Hello,

We equip university and technical-college labs with driverless vehicles, and we need a small four-wheel-drive AGV chassis. Students must be able to drive it like a car, steering with the front wheels only. For tight corners it must switch to steering with all four, the rear pair turning against the front. We expect 50 a year.

It runs at up to 1.7 m/s on lab floors and campus paths, in light rain but never under a hose. It carries 50 kg, of which up to 20 kg may sit high up beside the instruments. Loaded, it must climb a 15% ramp, hold there with the power off, and halt within 1 m of an emergency stop, even going down. Someone behind it or at either side must be able to stop it. Turning radius on the centre line: 1.2 m as a car, 0.6 m with all wheels.

It must fit a storage bay 1200 mm long, 750 wide and 900 high, with 50 mm under its belly. Empty mass should be 60 kg, so that staff can lift it into a van. It should run 3 hours at a mean 250 W, then take a fresh battery within ten minutes while standing on its wheels.

It carries our usual instruments:
- a lidar with a 100 mm square base (four M4 on an 88 mm square), at least 600 mm above the floor
- two 150 mm satellite antennas with 5/8-11 threads, at least 440 mm apart
- a planar scanner at each end (54 x 60 mm, two M3 at 44 mm)
- a 9 inch display, VESA 75, readable from behind
- a 144 mm square computer (M4 feet on a 112 mm square)

We aim to pay €9,000 each, without the instruments. We understand that you have moulding, casting, machining, sheet metal, welding, coating and electronics suppliers, as most vehicle builders do.

Regards

**Design reasoning**

I start with the loads. The brief allows 60 kg empty and 50 kg of payload, but I don't trust the 60 yet, so I size everything for 70 kg empty and 120 kg loaded. Standing level, that is 120 x 9.81 / 4 = 294 N a wheel. For bumps, and for a rigid vehicle rocking on two diagonal wheels, I use three times that, 882 N. A 15% ramp pulls with 120 x 9.81 x 0.148 = 174 N.

**Two ways of turning from one linkage**

A central motor with differentials is the classic four-wheel drive. Its shafts would run at hub height, 125 mm, straight through the space where I want the battery, and would need joints that work at nearly 40 degrees. Hub motors leave the middle free. On 250 mm tyres the ramp asks 174 x 0.125 / 4 = 5.4 N m of each wheel, and rolling drag adds less than 1 N m. A 24 V hub motor of 8 N m rated and 15 N m peak covers that. At 150 rpm it gives 1.96 m/s.

For steering, four separate servos would let every wheel roll true in both modes. They would also double the servos, gearboxes and drivers, which are among the dearest things I buy. At €9,000 I choose one servo per axle, with a crank and two tie rods. The price is geometry. With the inner wheel at 37.7 degrees, car steering wants about 28 degrees of the outer wheel and opposed steering wants about 22. I set the linkage midway, at 24.9, so at full lock the tyres scrub by about 3 degrees in either mode. A crank angle of 30 degrees gives a radius of 620 / tan 30° = 1.07 m with the front axle alone, and half that, 0.54 m, with both.

The wheel's plane lies 60 mm outside its kingpin. Turning a braked wheel on the spot, with a friction of 0.65 acting at about 65 mm, takes 294 x 0.65 x 0.065 = 12.4 N m, or 25 N m an axle. The servo gives 27 N m rated and 54 peak. Near lock the inner wheel turns faster than the crank and needs the peak.

Each knuckle is held above and below, between a 12 mm axle beam and an upper arm, on two 6002 bearings about 82 mm apart. At 882 N each bearing sees 882 x 60 / 82 = 645 N sideways, and the upper one takes the 882 N upward as well. A tyre sliding sideways, at 882 x 0.65 = 573 N, brings the lower one to (882 x 60 + 573 x 166) / 82 = 1.8 kN. Both stay under their static rating of nearly 3 kN. Beam, fork block and arm are clocked by dowels, because the two bearing seats must line up and screws in clearance holes can't ensure that.

The wheel axle is C45, 17 mm thick with a 9 mm bore for the motor's cable. It leaves the knuckle 38 mm from the wheel's plane, so 882 x 38 / 444 mm³ gives 75 MPa. The sideways slide adds 573 x 125 / 444 mm³ = 161 MPa; C45 yields at about 305.

Every wheel has a spring-applied 16 N m brake inside its hub. Four of them hold 4 x 16 / 0.125 = 512 N, three times the ramp's pull, with no power at all. A held button releases them, so that a dead vehicle can be pushed.

**Everything between two plates**

A single 4 mm plate, even if it were 380 mm wide all along, would sag about 17 mm under 490 N in the middle of the 620 mm wheelbase. Two such plates 96 mm apart, tied by the walls of a centre box, by the axles and by posts at the ends, turn the same load into some 760 N of push and pull spread over each plate's width. A welded tube frame would also do, but it would still need a floor and a roof. The plates are laser-cut, and they also carry the tapped holes for the electronics.

At 50 vehicles a year I want no moulds or dies. Three of the box's walls, the tray and the deck are laser-cut and bent. Blocks and posts are sawn bar. Even the hub shells, 200 a year, are turned from billet.

The battery is 25.6 V and 30 Ah, 768 Wh, which lasts 3.07 h at 250 W. It lies in a channel in the centre box and slides out to the left behind a flat hatch. A door on the right reaches its plug and the power fuses. The drives take 50 A at rated torque and 98 A at peak; the pack gives 60 A, and 120 A for 10 s.

At each corner two free-turning aluminium rollers stand 3 mm proud of the plates, so that a high kerb or a pallet meets them before the plates' edges.

**Instruments up high**

A steel frame of 20 mm and 15 mm tube carries a deck at 390 mm. With 200 N and about 100 N of instruments at mid-length, each rail takes 150 N over 964 mm. That is 36 N m, which in 15 mm tube would give about 130 MPa at the rivet-nut holes near the middle, a little over half of what S235 yields at. Bumps at three times the load would make that 390 MPa, so the rails are 20 x 20 x 2 mm tube, at about 170. Four handles are welded to its legs.

A column could carry the lidar, but an A-frame with 28 degree slopes also gives the display a face that someone walking behind can read. The lidar's platform lies at 681 mm. Short outriggers set the antennas 490 mm apart, so the deck itself can stay 230 mm wide.

One emergency stop is on the rear of the electronics box and a second on the lidar's platform, 720 mm up, within reach from both sides. Their contacts are in series and feed the contactor and the drivers' enable line, so either one cuts all six drives and sets the brakes.

**Cables, assembly and service**

Each motor's cable leaves through its hollow axle, hangs in a free loop round the fork block and is clipped to the beam. One loom climbs a rear leg to the computer.

Wheels and axles are built on the bench, then screwed to the belly plate with the drivers and fuses. Walls, posts and rollers follow, then the top plate with its finished electronics box, the deck, the A-frame and last the battery, its hatch and the door. To change the battery, you take off the door (six screws), pull the plug, take off the hatch (four screws) and the left strap (two thumb screws), and slide the pack out.

**Against the brief**

The model below lacks the safety scanners that must detect people, so that need is missed. It holds up the release, and so does the test of how far the steering drifts.

- Size: met as drawn, with 113 mm of length left for the safety scanners. It is 1087 mm from the scanner's shelf to the rear grips, 640 over the antennas and 794 to the lidar's top.
- Ground clearance: met, 63 mm under the lowest bolt heads.
- Payload: met at rest, for loads between the axles (490 N across the top plate's 310 mm span gives 490 x 310 / 4 / 1013 mm³ = 37 MPa, and 5052-H32 yields at about 190) and for 20 kg on the deck (57 MPa in the rails, against 235), which may sag up to 2 mm. Over bumps the loaded deck is to be tested. Tipping isn't shown: full speed at the tightest lock gives 1.96² / 0.54 = 7.1 m/s² sideways, so the controller must slow it in bends, to a limit worked out from the loaded centre of gravity.
- Speed and ramp: met, 1.96 m/s and about 6 N m of the 8 rated; down ramps the controller must keep it to 1 m/s, which is still to be programmed and put to the buyer.
- Holding with the power off: met, 512 N against 174.
- Stopping within 1 m: to be tested. Even from full speed down the ramp, with all four wheels on the ground, I get 1.96² / (2 x 2.82) = 0.68 m, plus 0.2 m for each 0.1 s of delay.
- Stops within reach from behind and both sides: met, with the upper one 720 mm up, about 450 mm in from the rear and at most 390 from a side.
- Turning: met, about 1.07 m, measured at the rear axle, and 0.54 m.
- Mass: missed. The pieces add up to an estimated 70 kg, still to be weighed. Lifting it is a job for four people, one at each handle. I see no cheap way to shed 10 kg: will the buyer take 70, plus what the safety scanners and a larger pack add?
- Run time: 3.07 h on a new, full pack, with no reserve for ageing; to be tested. A pack that has lost 3% falls short, so a larger one must be found for the tray.
- Battery change in ten minutes: to be tested, with twelve screws to undo.
- Light rain: to be tested. The centre box's flanges have no gasket against the plates, so it won't keep out a jet, and spray may creep in: they need a bead of sealant before the test.
- Instruments: met. All fit their given holes, the lidar stands at 681 mm and the antennas 490 mm apart.
- Price: not costed; it needs quotes before release. One servo an axle and the lack of tooling serve it; two safety scanners weigh heavily against it.

Some weak spots stay open, and some of them could hurt someone. There is no suspension, only hollow tyres, so a wheel can lift on rough ground; the two that then carry the load still hold 256 N. Down the ramp that leaves 82 N to stop with, and full speed would take 1.96² / (2 x 0.68) = 2.8 m, so the controller must keep it to 1 m/s there, which takes 0.7 m plus the delay. On the level, full speed would take 1.96² / (2 x 2.13) = 0.9 m plus the delay, so it must be capped at the 1.7 m/s asked for. The steering has no brake and can drift once the servos are off, so an emergency stop could swerve into someone. Only 8 mm are left for a brake between each servo and the plates' edge, so a relay in each steering driver shorts the servo's windings whenever its power or enable is off; how far it still drifts is to be tested. The rollers guard only against low obstacles: the front scanner's shelf stands 47 mm ahead of them, the tyres at least 9 mm outside them, and a tall wall alongside meets the antennas first. A person would be struck in the same way, so each end needs a safety-rated scanner in the stop circuit, low at one corner in place of the rollers; its fit, range and price have to be worked out. The A-frame and the lidar on it also hide the sky from each antenna up to about 50 degrees on its inner side. The antennas' stems must grow; how far is to be worked out against the lidar's beams.

design.py (build123d, millimetres) builds the pieces and their assembly, and ends with product, the parts list, where each made piece names the folder of its shop programs. Its other words: bodies: what moves as one, the first standing still; joins: how the copies of a body hold; joints: a tree, each at 0 in the pose drawn; loops: pins that close a linkage; rolls: how it runs on the floor; cables: drawn only; order: each copy with the way it comes from, and how far; show: about six seconds of the product at work; along: threaded on before the wire is fixed; carries: the load of its use; yearly: how many are made in a year; spec: the ratings, loads, sizes and flows of such a product; drives: what moves each axis; tools: tool points with their payload. Part 1 of 5:

FILE: design.py
"""Four-wheel-drive AGV chassis with a steering gear on each axle. The front is at -x."""

import math

from build123d import *


UP, DOWN = (0, 0, 1), (0, 0, -1)
ON_BASE = (Align.CENTER, Align.CENTER, Align.MIN)
BELOW_TOP = (Align.CENTER, Align.CENTER, Align.MAX)
SIDES = (1, -1)

# ---------------------------------------------------------------- standards
PITCH = {3: 0.5, 4: 0.7, 5: 0.8, 6: 1, 8: 1.25}  # ISO metric coarse
CLEAR = {3: 3.4, 4: 4.5, 5: 5.5, 6: 6.6, 8: 9}  # ISO 273 medium
SUNK = 2.24  # ISO 10642 head, in thread diameters
CAP_HEAD = {3: (5.5, 2.5), 4: (7, 3), 5: (8.5, 4), 6: (10, 5), 8: (13, 6)}  # ISO 4762: head, key
BUTTON_HEAD = {3: (5.7, 2), 4: (7.6, 2.5), 5: (9.5, 3), 6: (10.5, 4), 8: (14, 5)}  # ISO 7380: head, key
LOCK_NUT = {4: (7, 3.2, 5), 8: (13, 6.8, 9.2)}  # ISO 10511 for M4, ISO 7040 for M8: across flats, thread, height
CLINCH_HOLE, CLINCH_D = 6.4, 8.7  # self-clinching nut M5
RIVET_NUT_HOLE, RIVET_NUT_L, RIVET_NUT_THREAD = 6, 8.7, 4.5  # blind rivet nut M4 with a reduced head, as set
WASHER_T = 1.6  # ISO 7089 M8
LEAD_IN, TIGHT, SLIP = 0.5, 0.02, 0.02  # chamfer of bores and shaft ends; how much a seat is under or over its size
EDGE_BREAK, FINGER_HOLE = 0.4, 10  # chamfer on the cut edges of sheets too large to tumble, and the smallest opening that gets it
SHEET, BEND_R = 2, 2
BEND_OUT = SHEET + BEND_R
GASKET_T, GASKET_FIT = 1.5, 1.2  # flat rubber as cut and as squeezed
SPONGE_T, SPONGE_FIT = 3, 2  # closed-cell sponge as cut and as squeezed

# ---------------------------------------------------------------- running gear
WHEELBASE, TRACK = 620, 490
TYRE_D, TYRE_W = 250, 68
HUB_Z = TYRE_D / 2
AXLE_X = WHEELBASE / 2
SCRUB = 60  # kingpin to the wheel's plane
KINGPIN_Y = TRACK / 2 - SCRUB
# One linkage serves both modes. For the inner lock, front steering asks 27.8 of the outer wheel and opposed steering 21.9: it lies midway, and the crank's angle is 30.
STEER, OUTER_LOCK, INNER_LOCK = 30, 24.9, 37.7  # the crank each way, and how far it turns the wheel outside and inside a bend

# ---------------------------------------------------------------- chassis
PLATE_T = 4
FLOOR_Z, ROOF_Z = 77, 173  # the faces of the two plates that look at each other
BAY_H = ROOF_Z - FLOOR_Z
BELLY_Z, TOP_Z = FLOOR_Z - PLATE_T, ROOF_Z + PLATE_T
ROLLER_X, ROLLER_Y = 487, 240
HORN_R = 27  # the rollers stand 3 proud of the plates and meet a wall first
WAIST_Y, WELL_R, WELL_INNER_R = 136, 46, 40
BAY_X, BAY_Y = 155, 190  # centre box
WINDOW_X, WINDOW_L, WINDOW_W = 302, 64, 88
PORT_X, PORT_Y, PORT_D, VENT_D = 220, 55, 25, 8
GUARD, GUARD_HOLES, GUARD_SIGHT, GUARD_SIGHT_X = (90, 104), (78, 36), (36, 24), -14  # keeps fingers from reaching the crank through the window
PORT_GUARD, PORT_GUARD_HOLES = (32, 144), 68  # and through the two unused ports at the front
FLANGE, NUT_IN = 22, 13  # wall flanges, and their nuts from the wall's outside
WALL_L = 2 * (BAY_X - SHEET - 0.5)
WALL_NUTS = (-110, 0, 110)
BULKHEAD_FLANGE = 2 * (BAY_Y - FLANGE - 2)
BULKHEAD_NUTS = (-150, -60, 60, 150)
DUCT_Y, DUCT_D = 100, 50  # the sealed cable entry in each bulkhead
CORNER_SEAL, CORNER_SEAL_T, CORNER_SQUEEZE = (24, 94), 4, 1.8  # foam between a bulkhead and the door wall or a hatch post
HATCH, HATCH_T = (2 * BAY_X, BAY_H + 2 * PLATE_T), 4  # the left wall is the battery's hatch: it lies on two posts, over the plates' edges
HATCH_POST_IN, HATCH_SCREW_Z, HATCH_THREAD, HATCH_END_THREAD = 4.5, 28, 14, 8  # a post from the box's end, and its tapped holes
DOORWAY, DOOR, DOOR_SCREW_X, DOOR_SCREW_Z = (250, 60), (286, 86), (-135, 0, 135), 37  # in the right wall, for the battery's plug and the fuses
HAND_HOLE, HAND_HOLE_AT, SERVO_ACCESS = (110, 130), (410, -45), 12  # in the belly plate: beside each servo, and under its screws
BAR_X, BAR_W, BAR_H, BAR_L = 497, 30, 15, 410
POST, POST_X, POST_Y = 20, 500, 195
POST_H = BAY_H - BAR_H
ROLLER_D, ROLLER_H, ROLLER_BORE, ROLLER_CHAMFER = 60, 46, 52, 1.5
BUSH_D, BUSH_H, BUSH_PRESS, BUSH_BOSS, BUSH_BOSS_D = 54, 8, 0.08, 0.9, 20
PIN_D, PIN_PLAY, PIN_THREAD = 12, 0.15, 15

# ---------------------------------------------------------------- steering axle, +x toward the vehicle's middle
BEAM_T, BEAM_W, BEAM_STRAIGHT, NOSE_R = 12, 60, 135, 20
BEAM_TOP = FLOOR_Z + BEAM_T
BEAM_BOLTS = [(x, y) for x in (-19, 19) for y in (-118, 118)]
KING_BEARING = (15, 32, 9, 20.4)  # 6002: bore, outside, width, inner ring
KING_SEAT_D, SEAT_RELIEF_D, SEAT_RELIEF = KING_BEARING[1] - TIGHT, 26, 1
KING_SPRING = (15.3, 19, 0.4, 1)  # wave washer on the lower bearing, which carries a lifted wheel: bore, outside, strip, working height; 1.75 high when free
LOWER_SEAT, DRAIN_D = KING_BEARING[2] + KING_SPRING[3], 18  # the hole under the lower seat drains it, and takes a drift
BLOCK_Y, BLOCK_L, BLOCK_W, BLOCK_THREAD = 80, 45, 30, 16
BLOCK_DOWEL, BLOCK_SCREW = (16, 8), (13, -4)  # two dowels on one diagonal clock each joint, and two screws on the other only clamp it
BLOCK_HEAD_D, BLOCK_HEAD_DEEP = 15, 5  # counterbore of these screws
BLOCK_H = BAY_H - 2 * BEAM_T
DOWEL_D, DOWEL_L = 6, 16
ARM_REACH = KINGPIN_Y - BLOCK_Y
ARM_SCREW_Y = 118
STOP_IN = 37.2  # kingpin to the stop screw
KNUCKLE_L, KNUCKLE_W, KNUCKLE_H = 50, 44, 66
STEER_ARM, STEER_ARM_T, STEER_ARM_W, STEER_ARM_END = 58, 16, 22, 11
STEER_ARM_IN = (KNUCKLE_W - STEER_ARM_W) / 2  # the arm lies inboard of the kingpin, which turns the inner wheel further
KNUCKLE_R, KNUCKLE_CORNER = 6.5, 2
RECESS_H, RECESS_FLOOR = 49, 7
CLAMP_L, CLAMP_T, CLAMP_THREAD = 40, 12, 17
CLAMP_SCREWS = [(y, z) for y in (-12, 12) for z in (-14, 14)]
SPIGOT_D, SPIGOT_L, SPIGOT_PRESS, COLLAR_D, COLLAR_H = 12, 16, 0.04, 19, 3
SERVO_BOX, SERVO_D, SERVO_GEAR_END, SERVO_END, SERVO_SCREW = 56, 52, 98, 196, 21
SERVO_Z, SERVO_TOP = BEAM_TOP + SERVO_BOX / 2, BEAM_TOP + SERVO_BOX
SERVO_PLUG_X = -165
SHAFT_D, KEY_W, KEYWAY_TO = 14, 5, 9.3  # DIN 6885 key 5 x 5
CRANK_ARM, CRANK_SPREAD, CRANK_T, CRANK_HUB_R, CRANK_EYE_R, ROD_BOLT_HOLE = 58, 20, 15, 12, 11, 8.2
CRANK_TAIL, CRANK_SLIT, PINCH_X = 20, 1.5, -13  # the slit hub and its M6 pinch screw
ROD_END_B, ROD_END_C, ROD_END_HEAD, ROD_END_BALL, ROD_END_H, ROD_END_TL = 12, 9, 24, 15.88, 42, 25  # ISO 12240-4, M8
ROD_Z = HUB_Z + STEER_ARM_T / 2 + WASHER_T + ROD_END_B / 2
CRANK_Z = ROD_Z + ROD_END_B / 2
ROD_SPAN = math.hypot(STEER_ARM - CRANK_ARM, KINGPIN_Y - STEER_ARM_IN - CRANK_SPREAD)
ROD_L, ROD_AF, ROD_THREAD = 95, 13, 18
SENSOR_POST, SENSOR_SCREW = 20, 23
CLIP_X, CLIP_Y, CLIP_REACH, CLIP_W, CLIP_T = -15, 58, 11.5, 10, 1.2  # P-clip of a motor's cable on the beam

# ---------------------------------------------------------------- hub motor, z outward from the wheel's plane
RIM_D, RIM_HALF, LIP_D, HUB_HALF = 164, 24, 178, 30
DISH_D, CAP_D, CAP_T, CAP_CIRCLE, CAP_SCREWS = 146, 132, 3, 114, 6
SHOULDER_R, SIDEWALL_R = 101, 18  # the tyre's widest circle, and its curve there
RING_D, RING_HALF, RING_T, POLES = 148, 13, 4, 30  # the steel ring carries the flux from pole to pole
POLE_W, AIR_GAP, RING_LEDGE = 12.5, 0.5, 3  # a magnet's width, its gap to the stator, and the shell's ledge that the ring stops on
STATOR_D, STACK, SLOTS, STATOR_BORE = 135, 24, 27, 84
WHEEL_BEARING = (17, 40, 12, 24.4)  # 6203: bore, outside, width, inner ring
BOSS_D, BOSS_Z, SHELL_FLOOR, SHELL_HOLE = 50, 13, 19, 34
OUTBOARD_Z, HUB_SEAT_TIGHT = 12, 0.03  # the bearing that locates the wheel; both have C3 play, in seats at the tight end of N7 that grip up to 80 C
OUTBOARD_END = OUTBOARD_Z + WHEEL_BEARING[2]
BORE_GROOVE_D, BORE_GROOVE_W, BORE_EDGE, BORE_CIRCLIP_T = 42.5, 1.85, 3.85, 1.75  # DIN 472 40 x 1.75
AXLE_GROOVE_D, AXLE_GROOVE_W, AXLE_EDGE, AXLE_CIRCLIP_T = 16.2, 1.1, 1.2, 1  # DIN 471 17 x 1
SQUARE_Z = OUTBOARD_Z - BORE_GROOVE_W - BORE_EDGE
WHEEL_SPRING = (17.8, 21.6, 0.3, 1.2)  # wave washer on the inboard bearing: bore, outside, strip, working height; 2.2 high when free
ENCODER_H = 4.6  # the ring runs 1 from its reader, and the wheel has 0.3 of end play
BRAKE_D, BRAKE_MAGNET_D, BRAKE_Z, BRAKE_H, BRAKE_FLANGE, BRAKE_CIRCLE = 94, 82, 1, 21.5, 4.5, 44
BRAKE_DISCS_Z, BRAKE_DISC_T, BRAKE_AIR, BRAKE_LEAD_X = (15.2, 18.5), 2, 0.15, -33
STATOR_HUB_D, STATOR_HUB_Z, BRAKE_PILOT_PLAY = 34, 9, 0.1  # the stator's hub centres the brake
BRAKE_ROOM_D, BRAKE_FLOOR, SQUARE_D, SQUARE_PLAY = 97, 23.3, 56, 0.3  # the shell's boss is a square with round corners, which drives the brake's discs
SQUARE_CONE = 5  # its lead-in, which is 2 on the flats
COVER_CIRCLE, COVER_SCREWS, COVER_THREAD = 156, 8, 12
COVER_SPIGOT, COVER_PLAY, COVER_HOLLOW_D, COVER_FLOOR = 6, 0.06, 136, 26
O_RING_D, O_RING_CORD, O_RING_Z, GROOVE_W = 145, 2, -21.3, 2.8
CAP_RING_D, CAP_GROOVE_DEEP, CAP_THREAD = 100, 1.5, 4  # the O-ring and the blind threads under the cap
BEAD_GRIP = 1.5  # the tyre is stretched so far onto its rim
SEAL_D, SEAL_W, SEAL_Z = 30, 7, -35  # DIN 3760
AXLE_D, AXLE_SEAT_D, AXLE_PRESS, AXLE_COLLAR_D, AXLE_SEAT_Z = 17, 22, 0.03, 25, -3
SHANK_PLAY, SHOULDER_EDGE = 0.02, 0.3  # the axle stands still under its load, and slides into both bearings and the knuckle; its shoulder is 21.4 across
NICKEL_UM = 10  # shank and journal are turned under size by their plating, and have that play once plated
AXLE_END = -SCRUB - KNUCKLE_W / 2 - 2
AXLE_TIP = OUTBOARD_END + AXLE_GROOVE_W + AXLE_EDGE
AXLE_BORE, LEAD_HOLE, LEAD_Z, AXLE_FLAT, FLAT_L = 9, 7, -7.5, 7.5, CLAMP_L + 0.4
HUB_KEY_W, HUB_KEY_L, HUB_KEY_DEEP = 6, 12, 3.5  # DIN 6885
HUB_KEY_Z = AXLE_SEAT_Z + 1 + HUB_KEY_L / 2

# ---------------------------------------------------------------- power bay
VOLTS = 25.6
BATTERY_L, BATTERY_W, BATTERY_H = 254, 170, 86
BATTERY_Y, BATTERY_Z = -26, FLOOR_Z + SHEET  # it slides out to the left, with the vehicle on its wheels
TRAY_L, TRAY_H, TRAY_MOUTH, TRAY_END = BATTERY_L + 2 + 2 * SHEET, 22, -164, 92
TRAY_WINDOW = (190, 130)
STRAP_W, STRAP_LIP, STRAP_FOOT, STRAP_SCREW_X, STRAP_SCREW_Y = 60, 26, 32, 18, 22  # from the battery's side
STRAP_PAD_W, STRAP_PAD_T, STRAP_PAD_FIT = 20, 6, 4
STRAP_H = BATTERY_H + STRAP_PAD_FIT + SHEET
BATTERY_PLUG_X, BATTERY_PLUG_Z, BATTERY_PLUG, PLUG_NOSE = -92, 140, (44, 18, 36), 14
PLUG_SOCKET, PLUG_GRIP = (38, 12), 0.05  # the plug holds by friction
BATTERY_POLES = {"charge": (-14, 6), "plus": (0, 7), "minus": (14, 7)}  # place across the plug, and diameter of the lead
DRIVER_X, DRIVER_SIZE, DRIVER_HOLES = 200, (72, 150, 30), (56, 140)  # each wheel driver lies between its axle and the centre box
RESISTOR_Y, RESISTOR_HOLES, RESISTOR_H = -108, 58, 22
STEER_DRIVER_AT, STEER_DRIVER_SIZE, STEER_DRIVER_HOLES = (428, 62), (86, 66, 26), (64, 56)
EAR_T = 4
FUSE_AT, CHARGE_FUSE_AT, LOGIC_FUSE_AT, RELEASE_FUSE_AT, FUSE_HOLES = (-92, 130), (-120, 130), (2, 130), (-71, 130), 58
DIODE_AT, DIODE_HOLES = (-200, 112), 58
CONTACTOR_AT, CONTACTOR_HOLES = (-42, 130), 54
POWER_BOARD_AT, POWER_BOARD, POWER_BOARD_HOLES = (75, 130), (110, 70), (100, 60)
PLUS_STUD, MINUS_STUD, LOGIC_IN, PILOT_IN, COIL_OUT, LINK_IN = (0, -20), (0, 14), (-45, -3), (-41, 29), (-32, 29), (-18, 29)  # on the distribution board
OUTLET_X, OUTLET_Y, FUSE_Y = (-45, -31, -16, 16, 31), 16, -3.5  # logic, front steering, front wheels, rear wheels, rear steering
HOLDER_PEG = 2.4  # hole under each ATO fuse holder
BOARD_T, BOARD_HOLE, BOARD_POST = 1.6, 3.2, 10
CHARGE_AT, CHARGE_Z = (-494, -52), 104
CHARGE_W, CHARGE_H, CHARGE_FOOT, CHARGE_SCREW_X, CHARGE_SCREW_Y = 40, 42, 28, 18, 11
SOCKET_D, SOCKET_FLAT, SOCKET_PLAY = 21, 9.7, 0.2  # SP21 panel socket: its neck, with a flat against turning

# ---------------------------------------------------------------- electronics box
BOX_X, BOX_L, BOX_W, BOX_H = 315, 246, 176, 96
BOX_Z, BOX_GASKET_W = TOP_Z + SPONGE_FIT, 8  # posts and panels stand between two gaskets
LID_Z = BOX_Z + BOX_H + SPONGE_FIT
GASKET_STOP_D = 7  # rings in the gaskets' corners, on which the screws are drawn tight
STAY_IN, STAY_Y, STAY_AF, STAY_THREAD = 13, -15, 7, 12  # a stay holds the lid down at each side; at the ends it stands between the switches
WEEP_D, WEEP_Y = 4, 15  # a drain at each end of the floor
CORNER, CORNER_R, CORNER_HOLE_AT, CORNER_THREAD = 14, 8, 8, 10
PANEL_IN, SLOT_W, SLOT_DEEP, PANEL_PLAY = 2, 2.4, 3.5, 0.5
SIDE_PANEL_L, END_PANEL_L = (size - 2 * (CORNER - SLOT_DEEP + PANEL_PLAY) for size in (BOX_L, BOX_W))
BOX_FRONT, BOX_REAR = BOX_X - BOX_L / 2 + PANEL_IN, BOX_X + BOX_L / 2 - PANEL_IN
BOX_SCREWS = [(x * (BOX_L / 2 - CORNER_HOLE_AT), y * (BOX_W / 2 - CORNER_HOLE_AT)) for x in SIDES for y in SIDES]
START_Y, START_Z, START_HOLE = -58, 212, 19.2
RELEASE_Y = 58  # the button that frees the brakes while it is held, on the rear panel
SWITCH_Z, STOP_Y, STOP_HOLE, MAIN_Y, MAIN_HOLE, MAIN_SCREWS, LOOM_Y, GROMMET_D = 240, -40, 22.3, 17, 10, 36, 59, 20
CONTROL_AT, CONTROL_BOARD, CONTROL_HOLES = (302, 0), (100, 96), (90, 86)
CONTROL_SOCKETS = {"supply": (-42, 18), "link": (-42, 2), "start": (-42, -14), "can rear": (-24, 41), "can drives": (-24, -41), "radio": (-4, -41),
                   "stop": (20, -41), "loom": (12, 39), "converter 19": (42, -14), "converter 12": (42, 14), "top stop": (31, 40)}
CONVERTER_X, CONVERTER_Y, CONVERTER_HOLES = 393, 36, 60
RADIO_AT, AERIAL_Y, AERIAL_Z, AERIAL_HOLE, AERIAL_STUD = (343, -64), -64, 203, 6.5, 9

# ---------------------------------------------------------------- deck
DECK_Z, DECK_L, DECK_W, DECK_EDGE, APRON = 390, 1012, 230, 16, 48
APRON_FREE = DECK_EDGE + 0.5  # from here the apron stands clear of the side flanges
TUBE, RAIL, WALL = 20, 15, 2  # legs and side rails, the bars that cross between them, and the walls of both
LEG_X, LEG_Y, LEG_FOOT = 492, 101, 8
FRAME_Z = DECK_Z - SHEET
LEG_L = FRAME_Z - TOP_Z - LEG_FOOT
RAIL_L, CROSS_L = 2 * LEG_X - TUBE, 2 * LEG_Y - TUBE
RAIL_Y = (CROSS_L + TUBE) / 2
BRACE_Z = 342
DECK_SCREW_X = (-460, -150, 150, 460)
HANDLE_Z, HANDLE_D, HANDLE_ROOT, HANDLE_SWEEP, HANDLE_R, HANDLE_END = 303, 14, 25, 12, 30, 88
GRIP_D, GRIP_L, GRIP_BORE = 25, 62, 13.6
OUTRIGGER_Y, OUTRIGGER_W, OUTRIGGER_ROOT, OUTRIGGER_SCREW_X = 245, 80, 84, 26
FOOT_D, FOOT_RIM, FOOT_H, FOOT_TOP_D, FOOT_DOME_R, FOOT_SOCKET = 104, 16, 34, 50, 45, 4
STEM_D, STEM_L, STEM_THREAD = 18, 73, 18
ANTENNA_STUD, ANTENNA_PITCH, ANTENNA_STUD_L, STUD_RELIEF_D, STUD_RELIEF_L = 15.875, 25.4 / 11, 16, 12.5, 4  # 5/8-11 UNC
STEM_Z = DECK_Z + PLATE_T + FOOT_H - FOOT_SOCKET
COAX_X, COAX_HOLE, ANTENNA_PLUG_X = 17, 9, 38
PC_X, PC_SIZE, PC_H, PC_LID, PC_MOUNT, PC_FEET = 90, 144, 80, 3, 10, 112
PC_Z, PC_BACK = DECK_Z + PC_MOUNT, PC_X + PC_SIZE / 2
PC_PORTS_Y, PC_LOW_Z, PC_HIGH_Z, PLUG_L, DROP_X = (56, 28, 0, -28), 432, 462, 16, 212
WHIP_X, WHIP_Z, STUB_X = (22, 67), 448, 118
GNSS_AT, GNSS_SIZE, GNSS_HOLES = (-60, 0), (80, 110, 13), (68, 80)
SCANNER_SIZE, SCANNER_HEAD_D, SCANNER_H, SCANNER_HOLES = (54, 60, 47), 44, 92, 44
FRONT_SCANNER_X, REAR_SCANNER_X, REAR_SCANNER_DROP = -536, 452, 398
RISER_W, RISER_H, RISER_SCREW_Y = 70, 49, 24
RISER_GROOVES, RISER_GROOVE_W, RISER_GROOVE_DEEP = (14, 29), 6, 4
SHELF_L = -FRONT_SCANNER_X + SCANNER_SIZE[0] / 2 + 1 - (BAR_X - BAR_W / 2)
SHELF_Z = TOP_Z + RISER_H

# ---------------------------------------------------------------- A-frame
MAST_TOP, MAST_X, MAST_W, LEAN = 677, 138, 200, 28
SIN, COS, TAN = (f(math.radians(LEAN)) for f in (math.sin, math.cos, math.tan))
MAST_LEG_L = (MAST_TOP - DECK_Z) / COS
MAST_LEG_Y, MAST_BAR_L = (MAST_W - TUBE) / 2, MAST_W - 2 * TUBE
HEAD_BAR_X, HEAD_BAR_W, HEAD_BAR_T = MAST_X - TUBE / 2 / COS, 16, 6
FOOT_BAR_X = round(HEAD_BAR_X + (MAST_TOP - DECK_Z - TUBE / 2) * TAN)
MAST_BOLT_Y, MAST_ACCESS = 55, 10
MID_BAR, MID_BAR_DOWN = 6, 156  # sizes named DOWN run down the slope from the legs' top
MAST_PANEL_L, DISPLAY_PLATE_L, PANEL_SCREWS_DOWN = 136, 150, (32, 118)
LIDAR_D, LIDAR_H, LIDAR_BASE, LIDAR_BASE_H, LIDAR_FLANGE, LIDAR_HOLES = 90, 113, 84, 33, 100, 88
LIDAR_Z = MAST_TOP + PLATE_T
LIDAR_DROP = (76, 24)
TOP_STOP_AT, STOP_DROP = (72, 70), (240, 72)  # the emergency stop behind the lidar, under its lowest beam, and where its cable passes the deck
HOOD_W, HOOD_DEEP, HOOD_L = 230, 53, 180
MONITOR, SCREEN, MONITOR_DOWN, MONITOR_SCREWS, VESA = (220, 136, 47), (196, 116), 102, (210, 100), 75  # VESA MIS-D
MONITOR_PLUG, MONITOR_PLUG_HOLE = (62, 108), 16  # across, and down the slope


# ================================================================ helpers
def at(point, way=UP, x=None):
    """A place whose z axis points along way."""
    return Plane(origin=point, x_dir=x, z_dir=way).location


def grid(length, width, centre=(0, 0)):
    return [(centre[0] + x * length / 2, centre[1] + y * width / 2) for x in SIDES for y in SIDES]


def ring_of(diameter, count):
    return [(diameter / 2 * math.cos(2 * math.pi * k / count), diameter / 2 * math.sin(2 * math.pi * k / count)) for k in range(count)]


def half_section(points):
    """(radius, z) points as a sketch to revolve about z."""
    with BuildSketch(Plane.XZ) as half:
        with BuildLine():
            Polyline(*points, close=True)
        make_face()
    return half.sketch


def blind_thread(size, depth):
    """A tapped hole at each current location, drilled three pitches deeper."""
    Hole(size / 2, depth)
    Hole((size - PITCH[size]) / 2, depth + 3 * PITCH[size])


def seat_hole(diameter, depth=None):
    """A reamed hole with its lead-in at each current location."""
    CounterSinkHole(diameter / 2, diameter / 2 + LEAD_IN, depth, counter_sink_angle=90)


def rivet_nut_hole():
    """Through one wall of a tube, sunk for the nut's head."""
    seat_hole(RIVET_NUT_HOLE, WALL)


def sunk_hole(size):
    CounterSinkHole(CLEAR[size] / 2, SUNK * size / 2, counter_sink_angle=90)


def flange(edge, outward, height, angle=90):
    """The section of a bend and its leg, rising from a sheet on z = 0 to a height over its underside; edge is where the bend starts."""
    turn, out = math.radians(angle), Vector(outward)
    along, inward = Vector(math.cos(turn), math.sin(turn)), Vector(-math.sin(turn), math.cos(turn))
    centre = Vector(0, BEND_OUT)
    outer, inner = centre - inward * BEND_OUT, centre - inward * BEND_R
    leg = along * flange_leg(height, angle)
    with BuildSketch(Plane(origin=edge, x_dir=out, z_dir=out.cross(Vector(UP)))) as section:
        with BuildLine():
            RadiusArc((0, 0), outer, -BEND_OUT)
            Polyline(outer, outer + leg, inner + leg, inner)
            RadiusArc(inner, (0, SHEET), BEND_R)
            Line((0, SHEET), (0, 0))
        make_face()
    return section.sketch


def flange_leg(height, angle=90):
    """The straight length of such a leg."""
    turn = math.radians(angle)
    return (height - BEND_OUT + min(BEND_OUT * math.cos(turn), BEND_R * math.cos(turn))) / math.sin(turn)


def square_tube(size):
    with BuildSketch() as section:
        RectangleRounded(size, size, WALL)
        Rectangle(size - 2 * WALL, size - 2 * WALL, mode=Mode.SUBTRACT)
    return section.sketch


# ================================================================ chassis
WALL_ROWS = [[(x, BAY_Y - NUT_IN) for x in WALL_NUTS]] + [[(s * (BAY_X - NUT_IN), y) for y in BULKHEAD_NUTS] for s in SIDES]
WALL_SCREWS = [spot for row in WALL_ROWS for spot in row]
HATCH_Y = -BAY_Y - SPONGE_FIT  # the posts stand proud of the plates, and so set the squeeze of the hatch's seal
HATCH_POSTS = [(s * (BAY_X - HATCH_POST_IN - POST / 2), HATCH_Y + POST / 2) for s in SIDES]
HATCH_SCREWS = [(x, s * HATCH_SCREW_Z) for x, _ in HATCH_POSTS for s in SIDES]
DOOR_SCREWS = [(x, s * DOOR_SCREW_Z) for x in DOOR_SCREW_X for s in SIDES]
GUARD_SCREWS = grid(*GUARD_HOLES, (-WINDOW_X, 0)) + [(-PORT_X, s * PORT_GUARD_HOLES / 2) for s in SIDES]
ROLLER_PINS = grid(2 * ROLLER_X, 2 * ROLLER_Y)
LEG_BOLTS, POST_BOLTS = grid(2 * LEG_X, 2 * LEG_Y), grid(2 * POST_X, 2 * POST_Y)
AXLE_BOLTS = [(s * AXLE_X + x, y) for s in SIDES for x, y in BEAM_BOLTS]
ARM_SCREWS = grid(WHEELBASE, 2 * ARM_SCREW_Y)
RISER_SCREWS = [(-BAR_X, s * RISER_SCREW_Y) for s in SIDES]
CORNER_SCREWS = [(BOX_X + x, y) for x, y in BOX_SCREWS]
LID_STAYS = [(0, s * (BOX_W / 2 - STAY_IN)) for s in SIDES] + [(s * (BOX_L / 2 - STAY_IN), STAY_Y) for s in SIDES]
STAY_SCREWS = [(BOX_X + x, y) for x, y in LID_STAYS]
WEEP_HOLES = [(BOX_X + s * (BOX_L / 2 - STAY_IN), WEEP_Y) for s in SIDES]
FUSES = (FUSE_AT, CHARGE_FUSE_AT, LOGIC_FUSE_AT, RELEASE_FUSE_AT)
CONVERTER_SCREWS = grid(CONVERTER_HOLES, 2 * CONVERTER_Y, (CONVERTER_X, 0))
CONTROL_POSTS, POWER_POSTS = grid(*CONTROL_HOLES, CONTROL_AT), grid(*POWER_BOARD_HOLES, POWER_BOARD_AT)
DRIVERS, RESISTORS = ([(s * DRIVER_X, y) for s in (-1, 1)] for y in (0, RESISTOR_Y))
STEER_DRIVERS = [(s * STEER_DRIVER_AT[0], STEER_DRIVER_AT[1]) for s in (-1, 1)]
UNIT_SCREWS = [
    *[p for centre in DRIVERS for p in grid(*DRIVER_HOLES, centre)],
    *[p for centre in STEER_DRIVERS for p in grid(*STEER_DRIVER_HOLES, centre)],
    *[(x, y + s * FUSE_HOLES / 2) for x, y in FUSES for s in SIDES],
    *[(CONTACTOR_AT[0], CONTACTOR_AT[1] + s * CONTACTOR_HOLES / 2) for s in SIDES],
    *[(x + s * RESISTOR_HOLES / 2, y) for x, y in RESISTORS for s in SIDES],
    *[(DIODE_AT[0] + s * DIODE_HOLES / 2, DIODE_AT[1]) for s in SIDES],
]
CHARGE_SCREWS = [(CHARGE_AT[0] + CHARGE_SCREW_X, CHARGE_AT[1] + s * CHARGE_SCREW_Y) for s in SIDES]
STRAP_SCREWS = [(x * STRAP_SCREW_X, BATTERY_Y + y * (BATTERY_W / 2 + STRAP_SCREW_Y)) for y in SIDES for x in SIDES]  # right, then left
TOP_TAPPED = {3: CONTROL_POSTS + GUARD_SCREWS, 4: CONVERTER_SCREWS}
BELLY_TAPPED = {3: POWER_POSTS, 4: UNIT_SCREWS + CHARGE_SCREWS, 5: STRAP_SCREWS}


def plate_outline():
    """Spine, centre box and the two bumpers, with four rounded wheel wells between them."""
    with BuildSketch() as outline:
        Rectangle(2 * ROLLER_X, 2 * WAIST_Y)
        Rectangle(2 * BAY_X, 2 * BAY_Y)
        with GridLocations(2 * ROLLER_X, 0, 2, 1):
            SlotCenterToCenter(2 * ROLLER_Y, 2 * HORN_R, rotation=90)
        for x, radius in ((ROLLER_X - HORN_R, WELL_R), (BAY_X, WELL_INNER_R)):
            fillet([v for v in outline.vertices() if abs(abs(v.X) - x) < 0.01 and abs(abs(v.Y) - WAIST_Y) < 0.01], radius)
    return outline.sketch


def open_rims(face):
    """The outline of a plate's face, and those of its openings that a finger enters."""
    return [wire for wire in face.wires() if wire.length > math.pi * FINGER_HOLE]


def plate_edges(plate):
    return [edge for face in plate.faces().filter_by(Plane.XY) for rim in open_rims(face) for edge in rim.edges()]


def make_top_plate():
    with BuildPart() as plate:
        extrude(plate_outline(), PLATE_T)
        with BuildSketch():
            with Locations((-WINDOW_X, 0)):  # at the rear the plate is the closed floor of the electronics box
                RectangleRounded(WINDOW_L, WINDOW_W, 3)
            with GridLocations(2 * PORT_X, 2 * PORT_Y, 2, 2):
                Circle(PORT_D / 2)
            with Locations((-PORT_X, 0)):
                Circle(VENT_D / 2)
            with Locations(*WEEP_HOLES):
                Circle(WEEP_D / 2)
        extrude(amount=PLATE_T, mode=Mode.SUBTRACT)
        chamfer(plate_edges(plate), EDGE_BREAK)
        for size, points in ((4, CORNER_SCREWS), (5, WALL_SCREWS + HATCH_POSTS + ARM_SCREWS + RISER_SCREWS), (6, ROLLER_PINS), (8, LEG_BOLTS)):
            with Locations(*points):
                Hole(CLEAR[size] / 2)
        for size, points in TOP_TAPPED.items():
            with Locations(*points):
                Hole(size / 2)
        with Locations(*[at((x, y, 0), DOWN) for x, y in STAY_SCREWS]):
            sunk_hole(4)
    return plate.part


def make_window_guard():
    with BuildPart() as guard:
        with BuildSketch():
            RectangleRounded(*GUARD, 4)
            with Locations((GUARD_SIGHT_X, 0)):  # the angle sensor stands just under it
                RectangleRounded(*GUARD_SIGHT, 3, mode=Mode.SUBTRACT)
            with GridLocations(*GUARD_HOLES, 2, 2):
                Circle(CLEAR[3] / 2, mode=Mode.SUBTRACT)
        extrude(amount=SHEET)
    return guard.part


def make_port_guard():
    with BuildPart() as guard:
        with BuildSketch():
            RectangleRounded(*PORT_GUARD, 4)
            with GridLocations(0, PORT_GUARD_HOLES, 1, 2):
                Circle(CLEAR[3] / 2, mode=Mode.SUBTRACT)
        extrude(amount=SHEET)
    return guard.part


def make_belly_plate():
    with BuildPart() as plate:
        extrude(plate_outline(), PLATE_T)
        with BuildSketch():
            with Locations(*[(s * HAND_HOLE_AT[0], HAND_HOLE_AT[1]) for s in SIDES]):
                RectangleRounded(*HAND_HOLE, 15)
            with GridLocations(WHEELBASE, 0, 2, 1), GridLocations(2 * SERVO_SCREW, 2 * SERVO_SCREW, 2, 2):
                Circle(SERVO_ACCESS / 2)
        extrude(amount=PLATE_T, mode=Mode.SUBTRACT)
        chamfer(plate_edges(plate), EDGE_BREAK)
        for size, points in ((5, WALL_SCREWS + HATCH_POSTS), (6, ROLLER_PINS), (8, LEG_BOLTS + POST_BOLTS + AXLE_BOLTS)):
            with Locations(*points):
                Hole(CLEAR[size] / 2)
        for size, points in BELLY_TAPPED.items():
            with Locations(*points):
                Hole(size / 2)
    return plate.part


def make_side_wall():
    with BuildPart() as wall:
        with BuildSketch():
            RectangleRounded(*HATCH, 2)
            with Locations(*HATCH_SCREWS):
                Circle(CLEAR[5] / 2, mode=Mode.SUBTRACT)
        extrude(amount=HATCH_T)
        chamfer(plate_edges(wall), EDGE_BREAK)
    return wall.part


def make_hatch_seal():
    with BuildPart() as seal:
        with BuildSketch():
            RectangleRounded(*HATCH, 2)
            Rectangle(HATCH[0] - 2 * PLATE_T, BAY_H, mode=Mode.SUBTRACT)
        extrude(amount=-SPONGE_T)
    return seal.part


def make_hatch_post():
    with BuildPart() as post:
        Box(POST, POST, BAY_H)
        with Locations(*[at((0, 0, s * BAY_H / 2), (0, 0, s)) for s in SIDES]):
            blind_thread(5, HATCH_END_THREAD)
        with Locations(*[at((0, -POST / 2, s * HATCH_SCREW_Z), (0, -1, 0)) for s in SIDES]):
            blind_thread(5, HATCH_THREAD)
    return post.part


def make_door_wall():
    with BuildPart() as wall:
        Box(WALL_L, BAY_H - 2 * BEND_OUT, SHEET, align=ON_BASE)
        for s in SIDES:
            extrude(flange((0, s * (BAY_H / 2 - BEND_OUT), 0), (0, s, 0), FLANGE), WALL_L / 2, both=True)
        with Locations(*[at((x, 0, NUT_IN), (0, 1, 0)) for x in WALL_NUTS]):
            Hole(CLINCH_HOLE / 2)
        with BuildSketch():
            RectangleRounded(*DOORWAY, 6)
            with Locations(*DOOR_SCREWS):
                Circle(CLINCH_HOLE / 2)
        extrude(amount=SHEET, mode=Mode.SUBTRACT)
    return wall.part


def door_outline():
    with BuildSketch() as outline:
        RectangleRounded(*DOOR, 4)
        with Locations(*DOOR_SCREWS):
            Circle(CLEAR[5] / 2, mode=Mode.SUBTRACT)
    return outline.sketch


def make_service_door():
    with BuildPart() as door:
        extrude(door_outline(), SHEET)
    return door.part


def make_door_gasket():
    with BuildPart() as gasket:
        with BuildSketch():
            add(door_outline())
            RectangleRounded(*DOORWAY, 6, mode=Mode.SUBTRACT)
        extrude(amount=GASKET_T)
    return gasket.part


def make_corner_seal():
    with BuildPart() as seal:
        Box(*CORNER_SEAL, CORNER_SEAL_T, align=ON_BASE)
    return seal.part


def make_bulkhead():
    with BuildPart() as wall:
        Box(2 * BAY_Y, BAY_H - 2 * BEND_OUT, SHEET, align=ON_BASE)
        for s in SIDES:
            extrude(flange((0, s * (BAY_H / 2 - BEND_OUT), 0), (0, s, 0), FLANGE), BULKHEAD_FLANGE / 2, both=True)
        with Locations(*[at((x, 0, NUT_IN), (0, 1, 0)) for x in BULKHEAD_NUTS]):
            Hole(CLINCH_HOLE / 2)
        with Locations((DUCT_Y, 0)):
            Hole(DUCT_D / 2, SHEET)
    return wall.part


BAR_HOLES = {
    "leg": [(LEG_X - BAR_X, s * LEG_Y) for s in SIDES],
    "post": [(POST_X - BAR_X, s * POST_Y) for s in SIDES],
    "scanner": [(0, s * RISER_SCREW_Y) for s in SIDES],
}


def make_end_bar():
    with BuildPart() as bar:
        Box(BAR_W, BAR_L, BAR_H, align=ON_BASE)
        for use, diameter in (("leg", CLEAR[8]), ("post", 8), ("scanner", 5)):
            with Locations(*BAR_HOLES[use]):
                Hole(diameter / 2)
    return bar.part


def make_post():
    with BuildPart() as post:
        Box(POST, POST, POST_H, align=ON_BASE)
        Hole(CLEAR[8] / 2)
    return post.part


ROLLER_EDGE = [(ROLLER_D / 2 - ROLLER_CHAMFER, ROLLER_H / 2), (ROLLER_D / 2, ROLLER_H / 2 - ROLLER_CHAMFER)]
ROLLER_SEAT = [(BUSH_D / 2 + LEAD_IN, ROLLER_H / 2), (BUSH_D / 2, ROLLER_H / 2 - LEAD_IN), (BUSH_D / 2, ROLLER_H / 2 - BUSH_H), (ROLLER_BORE / 2, ROLLER_H / 2 - BUSH_H)]
BUSH_R, BUSH_BORE_R = (BUSH_D + BUSH_PRESS) / 2, (PIN_D + PIN_PLAY) / 2
BUSH_OUTSIDE = [(BUSH_R - 0.8, -BUSH_H), (BUSH_R, 0.8 - BUSH_H), (BUSH_R, 0)]
BUSH_FACE = [(BUSH_BOSS_D / 2, BUSH_BOSS), (BUSH_BOSS_D / 2, 0)]
BUSH_BORE = [(BUSH_BORE_R + LEAD_IN, BUSH_BOSS), (BUSH_BORE_R, BUSH_BOSS - LEAD_IN), (BUSH_BORE_R, -BUSH_H)]


def make_roller():
    end = ROLLER_SEAT[::-1] + ROLLER_EDGE
    with BuildPart() as roller:
        revolve(half_section(end + [(r, -z) for r, z in reversed(end)]), Axis.Z)
    return roller.part


def make_roller_bush():
    with BuildPart() as bush:
        revolve(half_section(BUSH_OUTSIDE + BUSH_FACE[::-1] + BUSH_BORE), Axis.Z)
    return bush.part


def make_roller_pin():
    with BuildPart() as pin:
        Cylinder(PIN_D / 2, BAY_H)
        chamfer(pin.edges().filter_by(GeomType.CIRCLE), LEAD_IN)
        with Locations(*[at((0, 0, s * BAY_H / 2), (0, 0, s)) for s in SIDES]):
            blind_thread(6, PIN_THREAD)
    return pin.part


# ================================================================ steering axle
SERVO_SCREWS = grid(2 * SERVO_SCREW, 2 * SERVO_SCREW)
DOWEL_PAIR, SCREW_PAIR = ([(s * x, s * y) for s in SIDES] for x, y in (BLOCK_DOWEL, BLOCK_SCREW))
BLOCK_DOWELS, BLOCK_SCREWS = ([(x, s * BLOCK_Y + y) for s in SIDES for x, y in pair] for pair in (DOWEL_PAIR, SCREW_PAIR))
KINGPINS = [(0, s * KINGPIN_Y) for s in SIDES]
STOPS = [(0, s * (KINGPIN_Y - STOP_IN)) for s in SIDES]
CLIP_SCREWS = [(CLIP_X, s * (CLIP_Y - CLIP_REACH)) for s in SIDES]
ARM_EYES = [(STEER_ARM, s * (KINGPIN_Y - STEER_ARM_IN)) for s in SIDES]
UPPER_ARM_DOWELS, UPPER_ARM_SCREWS = ([(-x, y - ARM_REACH) for x, y in pair] for pair in (DOWEL_PAIR, SCREW_PAIR))  # the arm is drawn on its back
UPPER_ARM_TAPPED = (0, ARM_SCREW_Y - KINGPIN_Y)


def kingpin_seat(deep):
    """The seat of a 6002 bearing, relieved under its inner ring, with its mouth on z = 0."""
    r = KING_SEAT_D / 2
    with BuildPart(mode=Mode.PRIVATE) as seat:
        revolve(half_section([(0, 0), (r + LEAD_IN, 0), (r, -LEAD_IN), (r, -deep), (SEAT_RELIEF_D / 2, -deep), (SEAT_RELIEF_D / 2, -deep - SEAT_RELIEF), (0, -deep - SEAT_RELIEF)]), Axis.Z)
    return seat.part


def nose(width, start):
    """A tongue that tapers from a width at y = -start to the round nose about the origin."""
    reach = math.hypot(width / 2, start)
    turn = math.atan2(-start, width / 2) + math.acos(NOSE_R / reach)
    x, y = NOSE_R * math.cos(turn), NOSE_R * math.sin(turn)
    with BuildSketch() as tongue:
        with BuildLine():
            Polyline((-x, y), (-width / 2, -start), (width / 2, -start), (x, y))
            ThreePointArc((x, y), (0, NOSE_R), (-x, y))
        make_face()
    return tongue.sketch


def make_axle_beam():
    seat = kingpin_seat(LOWER_SEAT)
    with BuildPart() as beam:
        with BuildSketch():
            Rectangle(BEAM_W, 2 * BEAM_STRAIGHT)
            with Locations(Location((0, KINGPIN_Y)), Location((0, -KINGPIN_Y), 180)):
                add(nose(BEAM_W, KINGPIN_Y - BEAM_STRAIGHT))
        extrude(amount=BEAM_T)
        chamfer(plate_edges(beam), EDGE_BREAK)
        with Locations(*[(x, y, BEAM_T) for x, y in KINGPINS]):
            add(seat, mode=Mode.SUBTRACT)
        with Locations(*[at((x, y, 0), DOWN) for x, y in KINGPINS]):
            seat_hole(DRAIN_D)
        with Locations(*BEAM_BOLTS, *STOPS):
            Hole(8 / 2)
        with Locations(*CLIP_SCREWS):
            Hole(4 / 2)
        with Locations(*[(x, y, BEAM_T) for x, y in BLOCK_DOWELS]):
            seat_hole(DOWEL_D + SLIP)
        with Locations(*[at((x, y, 0), DOWN) for x, y in BLOCK_SCREWS]):
            CounterBoreHole(CLEAR[8] / 2, BLOCK_HEAD_D / 2, BLOCK_HEAD_DEEP)
        with Locations(*[at((x, y, 0), DOWN) for x, y in SERVO_SCREWS]):
            sunk_hole(5)
    return beam.part


def make_upper_arm():
    seat, straight = kingpin_seat(KING_BEARING[2]), KINGPIN_Y - BEAM_STRAIGHT
    width = BLOCK_L + 5
    with BuildPart() as arm:
        with BuildSketch() as outline:
            add(nose(width, straight))
            with Locations((0, -straight)):
                Rectangle(width, ARM_REACH + BLOCK_W / 2 - straight, align=(Align.CENTER, Align.MAX))
            fillet(outline.vertices().group_by(Axis.Y)[0], 3)
        extrude(amount=BEAM_T)
        with Locations((0, 0, BEAM_T)):
            add(seat, mode=Mode.SUBTRACT)
        with Locations(UPPER_ARM_TAPPED):
            Hole(5 / 2)
        with Locations(*[(x, y, BEAM_T) for x, y in UPPER_ARM_DOWELS]):
            seat_hole(DOWEL_D + SLIP)
        with Locations(*[at((x, y, 0), DOWN) for x, y in UPPER_ARM_SCREWS]):
            CounterBoreHole(CLEAR[8] / 2, BLOCK_HEAD_D / 2, BLOCK_HEAD_DEEP)
    return arm.part


def make_fork_block():
    with BuildPart() as block:
        Box(BLOCK_L, BLOCK_W, BLOCK_H)
        for s in SIDES:
            with Locations(*[at((x, y, s * BLOCK_H / 2), (0, 0, s)) for x, y in DOWEL_PAIR]):
                seat_hole(DOWEL_D - TIGHT, BLOCK_H / 2)
            with Locations(*[at((x, y, s * BLOCK_H / 2), (0, 0, s)) for x, y in SCREW_PAIR]):
                blind_thread(8, BLOCK_THREAD)
    return block.part


def knuckle_profile():
    """Seen along the wheel's axle: block, steering arm, and the recess of the axle clamp."""
    with BuildSketch() as profile:
        Rectangle(KNUCKLE_L, KNUCKLE_H)
        Rectangle(STEER_ARM + STEER_ARM_END, STEER_ARM_T, align=(Align.MIN, Align.CENTER))
        with Locations((-RECESS_FLOOR, 0)):
            Rectangle(KNUCKLE_L, RECESS_H, align=(Align.MAX, Align.CENTER), mode=Mode.SUBTRACT)
        inside = [(KNUCKLE_L / 2, STEER_ARM_T / 2), (-RECESS_FLOOR, RECESS_H / 2)]
        is_inside = lambda v: any(abs(v.X - x) + abs(abs(v.Y) - y) < 0.01 for x, y in inside)
        corners = [v for v in profile.vertices() if not is_inside(v)]
        fillet(corners, KNUCKLE_CORNER)
        fillet([v for v in profile.vertices() if is_inside(v)], KNUCKLE_R)
    return profile.sketch


def make_knuckle():
    with BuildPart() as knuckle:
        with BuildSketch(Plane.XZ):
            add(knuckle_profile())
        extrude(amount=KNUCKLE_W / 2, both=True)
        with Locations((KNUCKLE_L / 2, STEER_ARM_W)):
            Box(STEER_ARM, KNUCKLE_W, KNUCKLE_H, align=(Align.MIN, Align.CENTER, Align.CENTER), mode=Mode.SUBTRACT)
        with Locations(at((0, KNUCKLE_W / 2, 0), (0, 1, 0))):
            seat_hole(AXLE_D)
        with Locations(*[at((0, 0, s * KNUCKLE_H / 2), (0, 0, s)) for s in SIDES]):
            seat_hole(SPIGOT_D, KNUCKLE_H / 2)
        with Locations((STEER_ARM, -STEER_ARM_IN)):
            Hole(ROD_BOLT_HOLE / 2)
        with Locations(*[at((-RECESS_FLOOR, y, z), (-1, 0, 0)) for y, z in CLAMP_SCREWS]):
            blind_thread(6, CLAMP_THREAD)
    return knuckle.part


def make_axle_clamp():
    with BuildPart() as clamp:
        with BuildSketch():
            RectangleRounded(CLAMP_L, CLAMP_L, 2)
            with Locations(*CLAMP_SCREWS):
                Circle(CLEAR[6] / 2, mode=Mode.SUBTRACT)
        extrude(amount=CLAMP_T)
    return clamp.part


SPIGOT_R, JOURNAL_R, KINGPIN_TOP = (SPIGOT_D + SPIGOT_PRESS) / 2, (KING_BEARING[0] - SLIP) / 2, COLLAR_H + KING_BEARING[2]  # the journal slides in its bearing
KINGPIN_SPIGOT = [(SPIGOT_R - LEAD_IN, -SPIGOT_L), (SPIGOT_R, 1 - SPIGOT_L), (SPIGOT_R, 0), (COLLAR_D / 2, 0)]
KINGPIN_JOURNAL = [(JOURNAL_R - LEAD_IN, KINGPIN_TOP), (JOURNAL_R, KINGPIN_TOP - LEAD_IN), (JOURNAL_R, COLLAR_H), (COLLAR_D / 2, COLLAR_H)]


def make_kingpin():
    with BuildPart() as pin:
        revolve(half_section([(0, -SPIGOT_L), *KINGPIN_SPIGOT, *KINGPIN_JOURNAL[::-1], (0, KINGPIN_TOP)]), Axis.Z)
    return pin.part


CRANK_EYES = [(CRANK_ARM, s * CRANK_SPREAD) for s in SIDES]

def crank_outline():
    rise = CRANK_SPREAD - CRANK_HUB_R
    turn = math.atan2(rise, CRANK_ARM) + math.acos(-CRANK_EYE_R / math.hypot(CRANK_ARM, rise))
    c, s = math.cos(turn), math.sin(turn)
    hub, eye, tip = (0, CRANK_HUB_R), (CRANK_ARM + CRANK_EYE_R * c, CRANK_SPREAD + CRANK_EYE_R * s), (CRANK_ARM + CRANK_EYE_R, CRANK_SPREAD)
    with BuildSketch() as outline:
        with BuildLine():
            FilletPolyline(hub, (-CRANK_TAIL, hub[1]), (-CRANK_TAIL, -hub[1]), (hub[0], -hub[1]), radius=1)
            Line(tip, (tip[0], -tip[1]))
            flank = [Line(hub, eye), RadiusArc(eye, tip, CRANK_EYE_R)]
            mirror(flank, Plane.XZ)
        make_face()
    return outline.sketch


def make_crank():
    with BuildPart() as crank:
        extrude(crank_outline(), CRANK_T, dir=UP)
        with Locations(at((0, 0, 0), DOWN)):
            seat_hole(SHAFT_D + SLIP)
        Box(KEYWAY_TO, KEY_W, CRANK_T, align=(Align.MIN, Align.CENTER, Align.MIN), mode=Mode.SUBTRACT)
        with Locations(*CRANK_EYES):
            Hole(ROD_BOLT_HOLE / 2)
        with Locations(at((PINCH_X, CRANK_HUB_R, CRANK_T / 2), (0, 1, 0))):
            Hole(6 / 2)
            Hole(CLEAR[6] / 2, CRANK_HUB_R)
        Box(CRANK_TAIL, CRANK_SLIT, CRANK_T, align=(Align.MAX, Align.CENTER, Align.MIN), mode=Mode.SUBTRACT)
    return crank.part


def make_tie_rod():
    """Tapped right-hand at the top and left-hand at the bottom, so that turning it sets the toe."""
    with BuildPart() as rod:
        with BuildSketch():
            RegularPolygon(ROD_AF / 2, 6, major_radius=False)
        extrude(amount=ROD_L / 2, both=True)
        with Locations(*[at((0, 0, s * ROD_L / 2), (0, 0, s)) for s in SIDES]):
            blind_thread(8, ROD_THREAD)
    return rod.part


# ================================================================ hub motor
LIP_R, HUB_SEAT_R, DISH_Z = LIP_D / 2, (WHEEL_BEARING[1] - HUB_SEAT_TIGHT) / 2, HUB_HALF - CAP_T
SHELL_RIM = [(RIM_D / 2 - 0.7, -RIM_HALF), (RIM_D / 2, 0.7 - RIM_HALF), (RIM_D / 2, RIM_HALF), (LIP_R, RIM_HALF)]
SHELL_LIP = [(LIP_R - 2, HUB_HALF), (LIP_R, HUB_HALF - 2)]
SHELL_DISH = [(DISH_D / 2 + 1, HUB_HALF), (DISH_D / 2, DISH_Z)]
MAGNET_SEAT = [(RING_D / 2 + 0.6, -RIM_HALF), (RING_D / 2, 1 - RIM_HALF), (RING_D / 2, RING_HALF)]
SHELL_BOSS = [(SQUARE_D / 2, RING_HALF), (SQUARE_D / 2, SQUARE_Z + SQUARE_CONE), (SQUARE_D / 2 - SQUARE_CONE, SQUARE_Z)]
SHELL_BORE = [(HUB_SEAT_R + LEAD_IN, SQUARE_Z), (HUB_SEAT_R, SQUARE_Z + LEAD_IN), (HUB_SEAT_R, OUTBOARD_END), (SHELL_HOLE / 2, OUTBOARD_END), (SHELL_HOLE / 2, DISH_Z)]
COVER_HOLES, CAP_HOLES = ring_of(COVER_CIRCLE, COVER_SCREWS), ring_of(CAP_CIRCLE, CAP_SCREWS)
SPIGOT_FACE, COVER_SPIGOT_R = COVER_SPIGOT - RIM_HALF, (RING_D - COVER_PLAY) / 2
COVER_OUTSIDE = [(BOSS_D / 2 - 1, SEAL_Z), (BOSS_D / 2, SEAL_Z + 1), (BOSS_D / 2, -HUB_HALF), (LIP_R - 2, -HUB_HALF), (LIP_R, 2 - HUB_HALF)]
COVER_INSIDE = [(BOSS_D / 2 - LEAD_IN, -BOSS_Z), (BOSS_D / 2, -BOSS_Z - LEAD_IN), (BOSS_D / 2, SPIGOT_FACE), (COVER_SPIGOT_R - 0.6, SPIGOT_FACE),
                (COVER_SPIGOT_R, SPIGOT_FACE - 0.6), (COVER_SPIGOT_R, -RIM_HALF), (LIP_R, -RIM_HALF)]
COVER_BORE = [(HUB_SEAT_R + LEAD_IN, -BOSS_Z), (HUB_SEAT_R, -BOSS_Z - LEAD_IN), (HUB_SEAT_R, -BOSS_Z - WHEEL_BEARING[2]), (SEAL_D / 2, -BOSS_Z - WHEEL_BEARING[2])]
SEAL_MOUTH = [(SEAL_D / 2 + LEAD_IN, SEAL_Z), (SEAL_D / 2, SEAL_Z + LEAD_IN)]
COVER_HOLLOW_IN = BOSS_D / 2 + 1
BRAKE_SCREWS = grid(BRAKE_CIRCLE / math.sqrt(2), BRAKE_CIRCLE / math.sqrt(2))


def drive_square(play=0):
    with BuildSketch() as square:
        Circle((SQUARE_D + play) / 2)
        Rectangle(BOSS_D + play, BOSS_D + play, mode=Mode.INTERSECT)
    return square.sketch


def make_hub_shell():
    with BuildPart() as shell:
        revolve(half_section(SHELL_RIM + SHELL_LIP[::-1] + SHELL_DISH + (MAGNET_SEAT + SHELL_BOSS + SHELL_BORE)[::-1]), Axis.Z)
        with Locations((0, 0, OUTBOARD_Z)):  # groove of the circlip
            Cylinder(BORE_GROOVE_D / 2, BORE_GROOVE_W, align=BELOW_TOP, mode=Mode.SUBTRACT)
        with BuildSketch(Plane.XY.offset(SQUARE_Z)):  # room for the end windings
            Circle(RING_D / 2 - RING_LEDGE)
            add(drive_square(), mode=Mode.SUBTRACT)
        extrude(amount=SHELL_FLOOR - SQUARE_Z, mode=Mode.SUBTRACT)
        with BuildSketch(Plane.XY.offset(SHELL_FLOOR)):  # and for the brake
            Circle(BRAKE_ROOM_D / 2)
            add(drive_square(), mode=Mode.SUBTRACT)
        extrude(amount=BRAKE_FLOOR - SHELL_FLOOR, mode=Mode.SUBTRACT)
        with Locations(*[at((x, y, -RIM_HALF), DOWN) for x, y in COVER_HOLES]):
            blind_thread(4, COVER_THREAD)
        with BuildSketch(Plane.XY.offset(DISH_Z)):  # groove of the cap's O-ring
            Circle(CAP_RING_D / 2 + GROOVE_W)
            Circle(CAP_RING_D / 2, mode=Mode.SUBTRACT)
        extrude(amount=-CAP_GROOVE_DEEP, mode=Mode.SUBTRACT)
        with Locations(*[(x, y, DISH_Z) for x, y in CAP_HOLES]):
            blind_thread(3, CAP_THREAD)
    return shell.part


def make_hub_cover():
    with BuildPart() as cover:
        revolve(half_section(COVER_OUTSIDE + COVER_INSIDE[::-1] + COVER_BORE + SEAL_MOUTH[::-1]), Axis.Z)
        with BuildSketch(Plane.XY.offset(O_RING_Z)):
            Circle(LIP_R)
            Circle(O_RING_D / 2, mode=Mode.SUBTRACT)
        extrude(amount=GROOVE_W / 2, both=True, mode=Mode.SUBTRACT)
        with BuildSketch(Plane.XY.offset(SPIGOT_FACE)):
            Circle(COVER_HOLLOW_D / 2)
            Circle(COVER_HOLLOW_IN, mode=Mode.SUBTRACT)
        extrude(amount=-COVER_FLOOR - SPIGOT_FACE, mode=Mode.SUBTRACT)
        with Locations(*[at((x, y, -HUB_HALF), DOWN) for x, y in COVER_HOLES]):
            sunk_hole(4)
    return cover.part


def make_hub_cap():
    with BuildPart() as cap:
        Cylinder(CAP_D / 2, CAP_T, align=ON_BASE)
        with Locations(*[(x, y, CAP_T) for x, y in CAP_HOLES]):
            sunk_hole(3)
    return cap.part


SHANK_R, AXLE_SEAT_R = (AXLE_D - SHANK_PLAY) / 2 - NICKEL_UM / 1000, (AXLE_SEAT_D + AXLE_PRESS) / 2
COLLAR_Z = WHEEL_SPRING[3] - BOSS_Z
AXLE_SHANK = [(SHANK_R - 1, AXLE_END), (SHANK_R, AXLE_END + 1), (SHANK_R, COLLAR_Z), (AXLE_COLLAR_D / 2, COLLAR_Z)]
AXLE_NOSE = [(SHANK_R - LEAD_IN, AXLE_TIP), (SHANK_R, AXLE_TIP - LEAD_IN), (SHANK_R, OUTBOARD_Z), (AXLE_SEAT_R - SHOULDER_EDGE, OUTBOARD_Z), (AXLE_SEAT_R, OUTBOARD_Z - SHOULDER_EDGE),
             (AXLE_SEAT_R, AXLE_SEAT_Z), (AXLE_COLLAR_D / 2, AXLE_SEAT_Z)]
AXLE_BORE_L = AXLE_SEAT_Z - AXLE_END


def make_wheel_axle():
    with BuildPart() as axle:
        revolve(half_section([(0, AXLE_END), *AXLE_SHANK, *AXLE_NOSE[::-1], (0, AXLE_TIP)]), Axis.Z)
        with BuildSketch(Plane.XY.offset(OUTBOARD_END)):  # groove of the circlip
            Circle(AXLE_D)
            Circle(AXLE_GROOVE_D / 2, mode=Mode.SUBTRACT)
        extrude(amount=AXLE_GROOVE_W, mode=Mode.SUBTRACT)
        with Locations((0, 0, AXLE_END)):
            Cylinder(AXLE_BORE / 2, AXLE_BORE_L, align=ON_BASE, mode=Mode.SUBTRACT)
        with Locations(at((0, 0, LEAD_Z), (-1, 0, 0))):
            Cylinder(LEAD_HOLE / 2, AXLE_COLLAR_D, align=ON_BASE, mode=Mode.SUBTRACT)
        with Locations((-AXLE_FLAT, 0, -SCRUB)):
            Box(AXLE_D, AXLE_D, FLAT_L, align=(Align.MAX, Align.CENTER, Align.CENTER), mode=Mode.SUBTRACT)
        with BuildSketch(Plane(origin=(HUB_KEY_DEEP - AXLE_SEAT_D / 2, 0, HUB_KEY_Z), x_dir=UP, z_dir=(-1, 0, 0))):
            SlotOverall(HUB_KEY_L, HUB_KEY_W - TIGHT)
        extrude(amount=HUB_KEY_W, mode=Mode.SUBTRACT)
    return axle.part
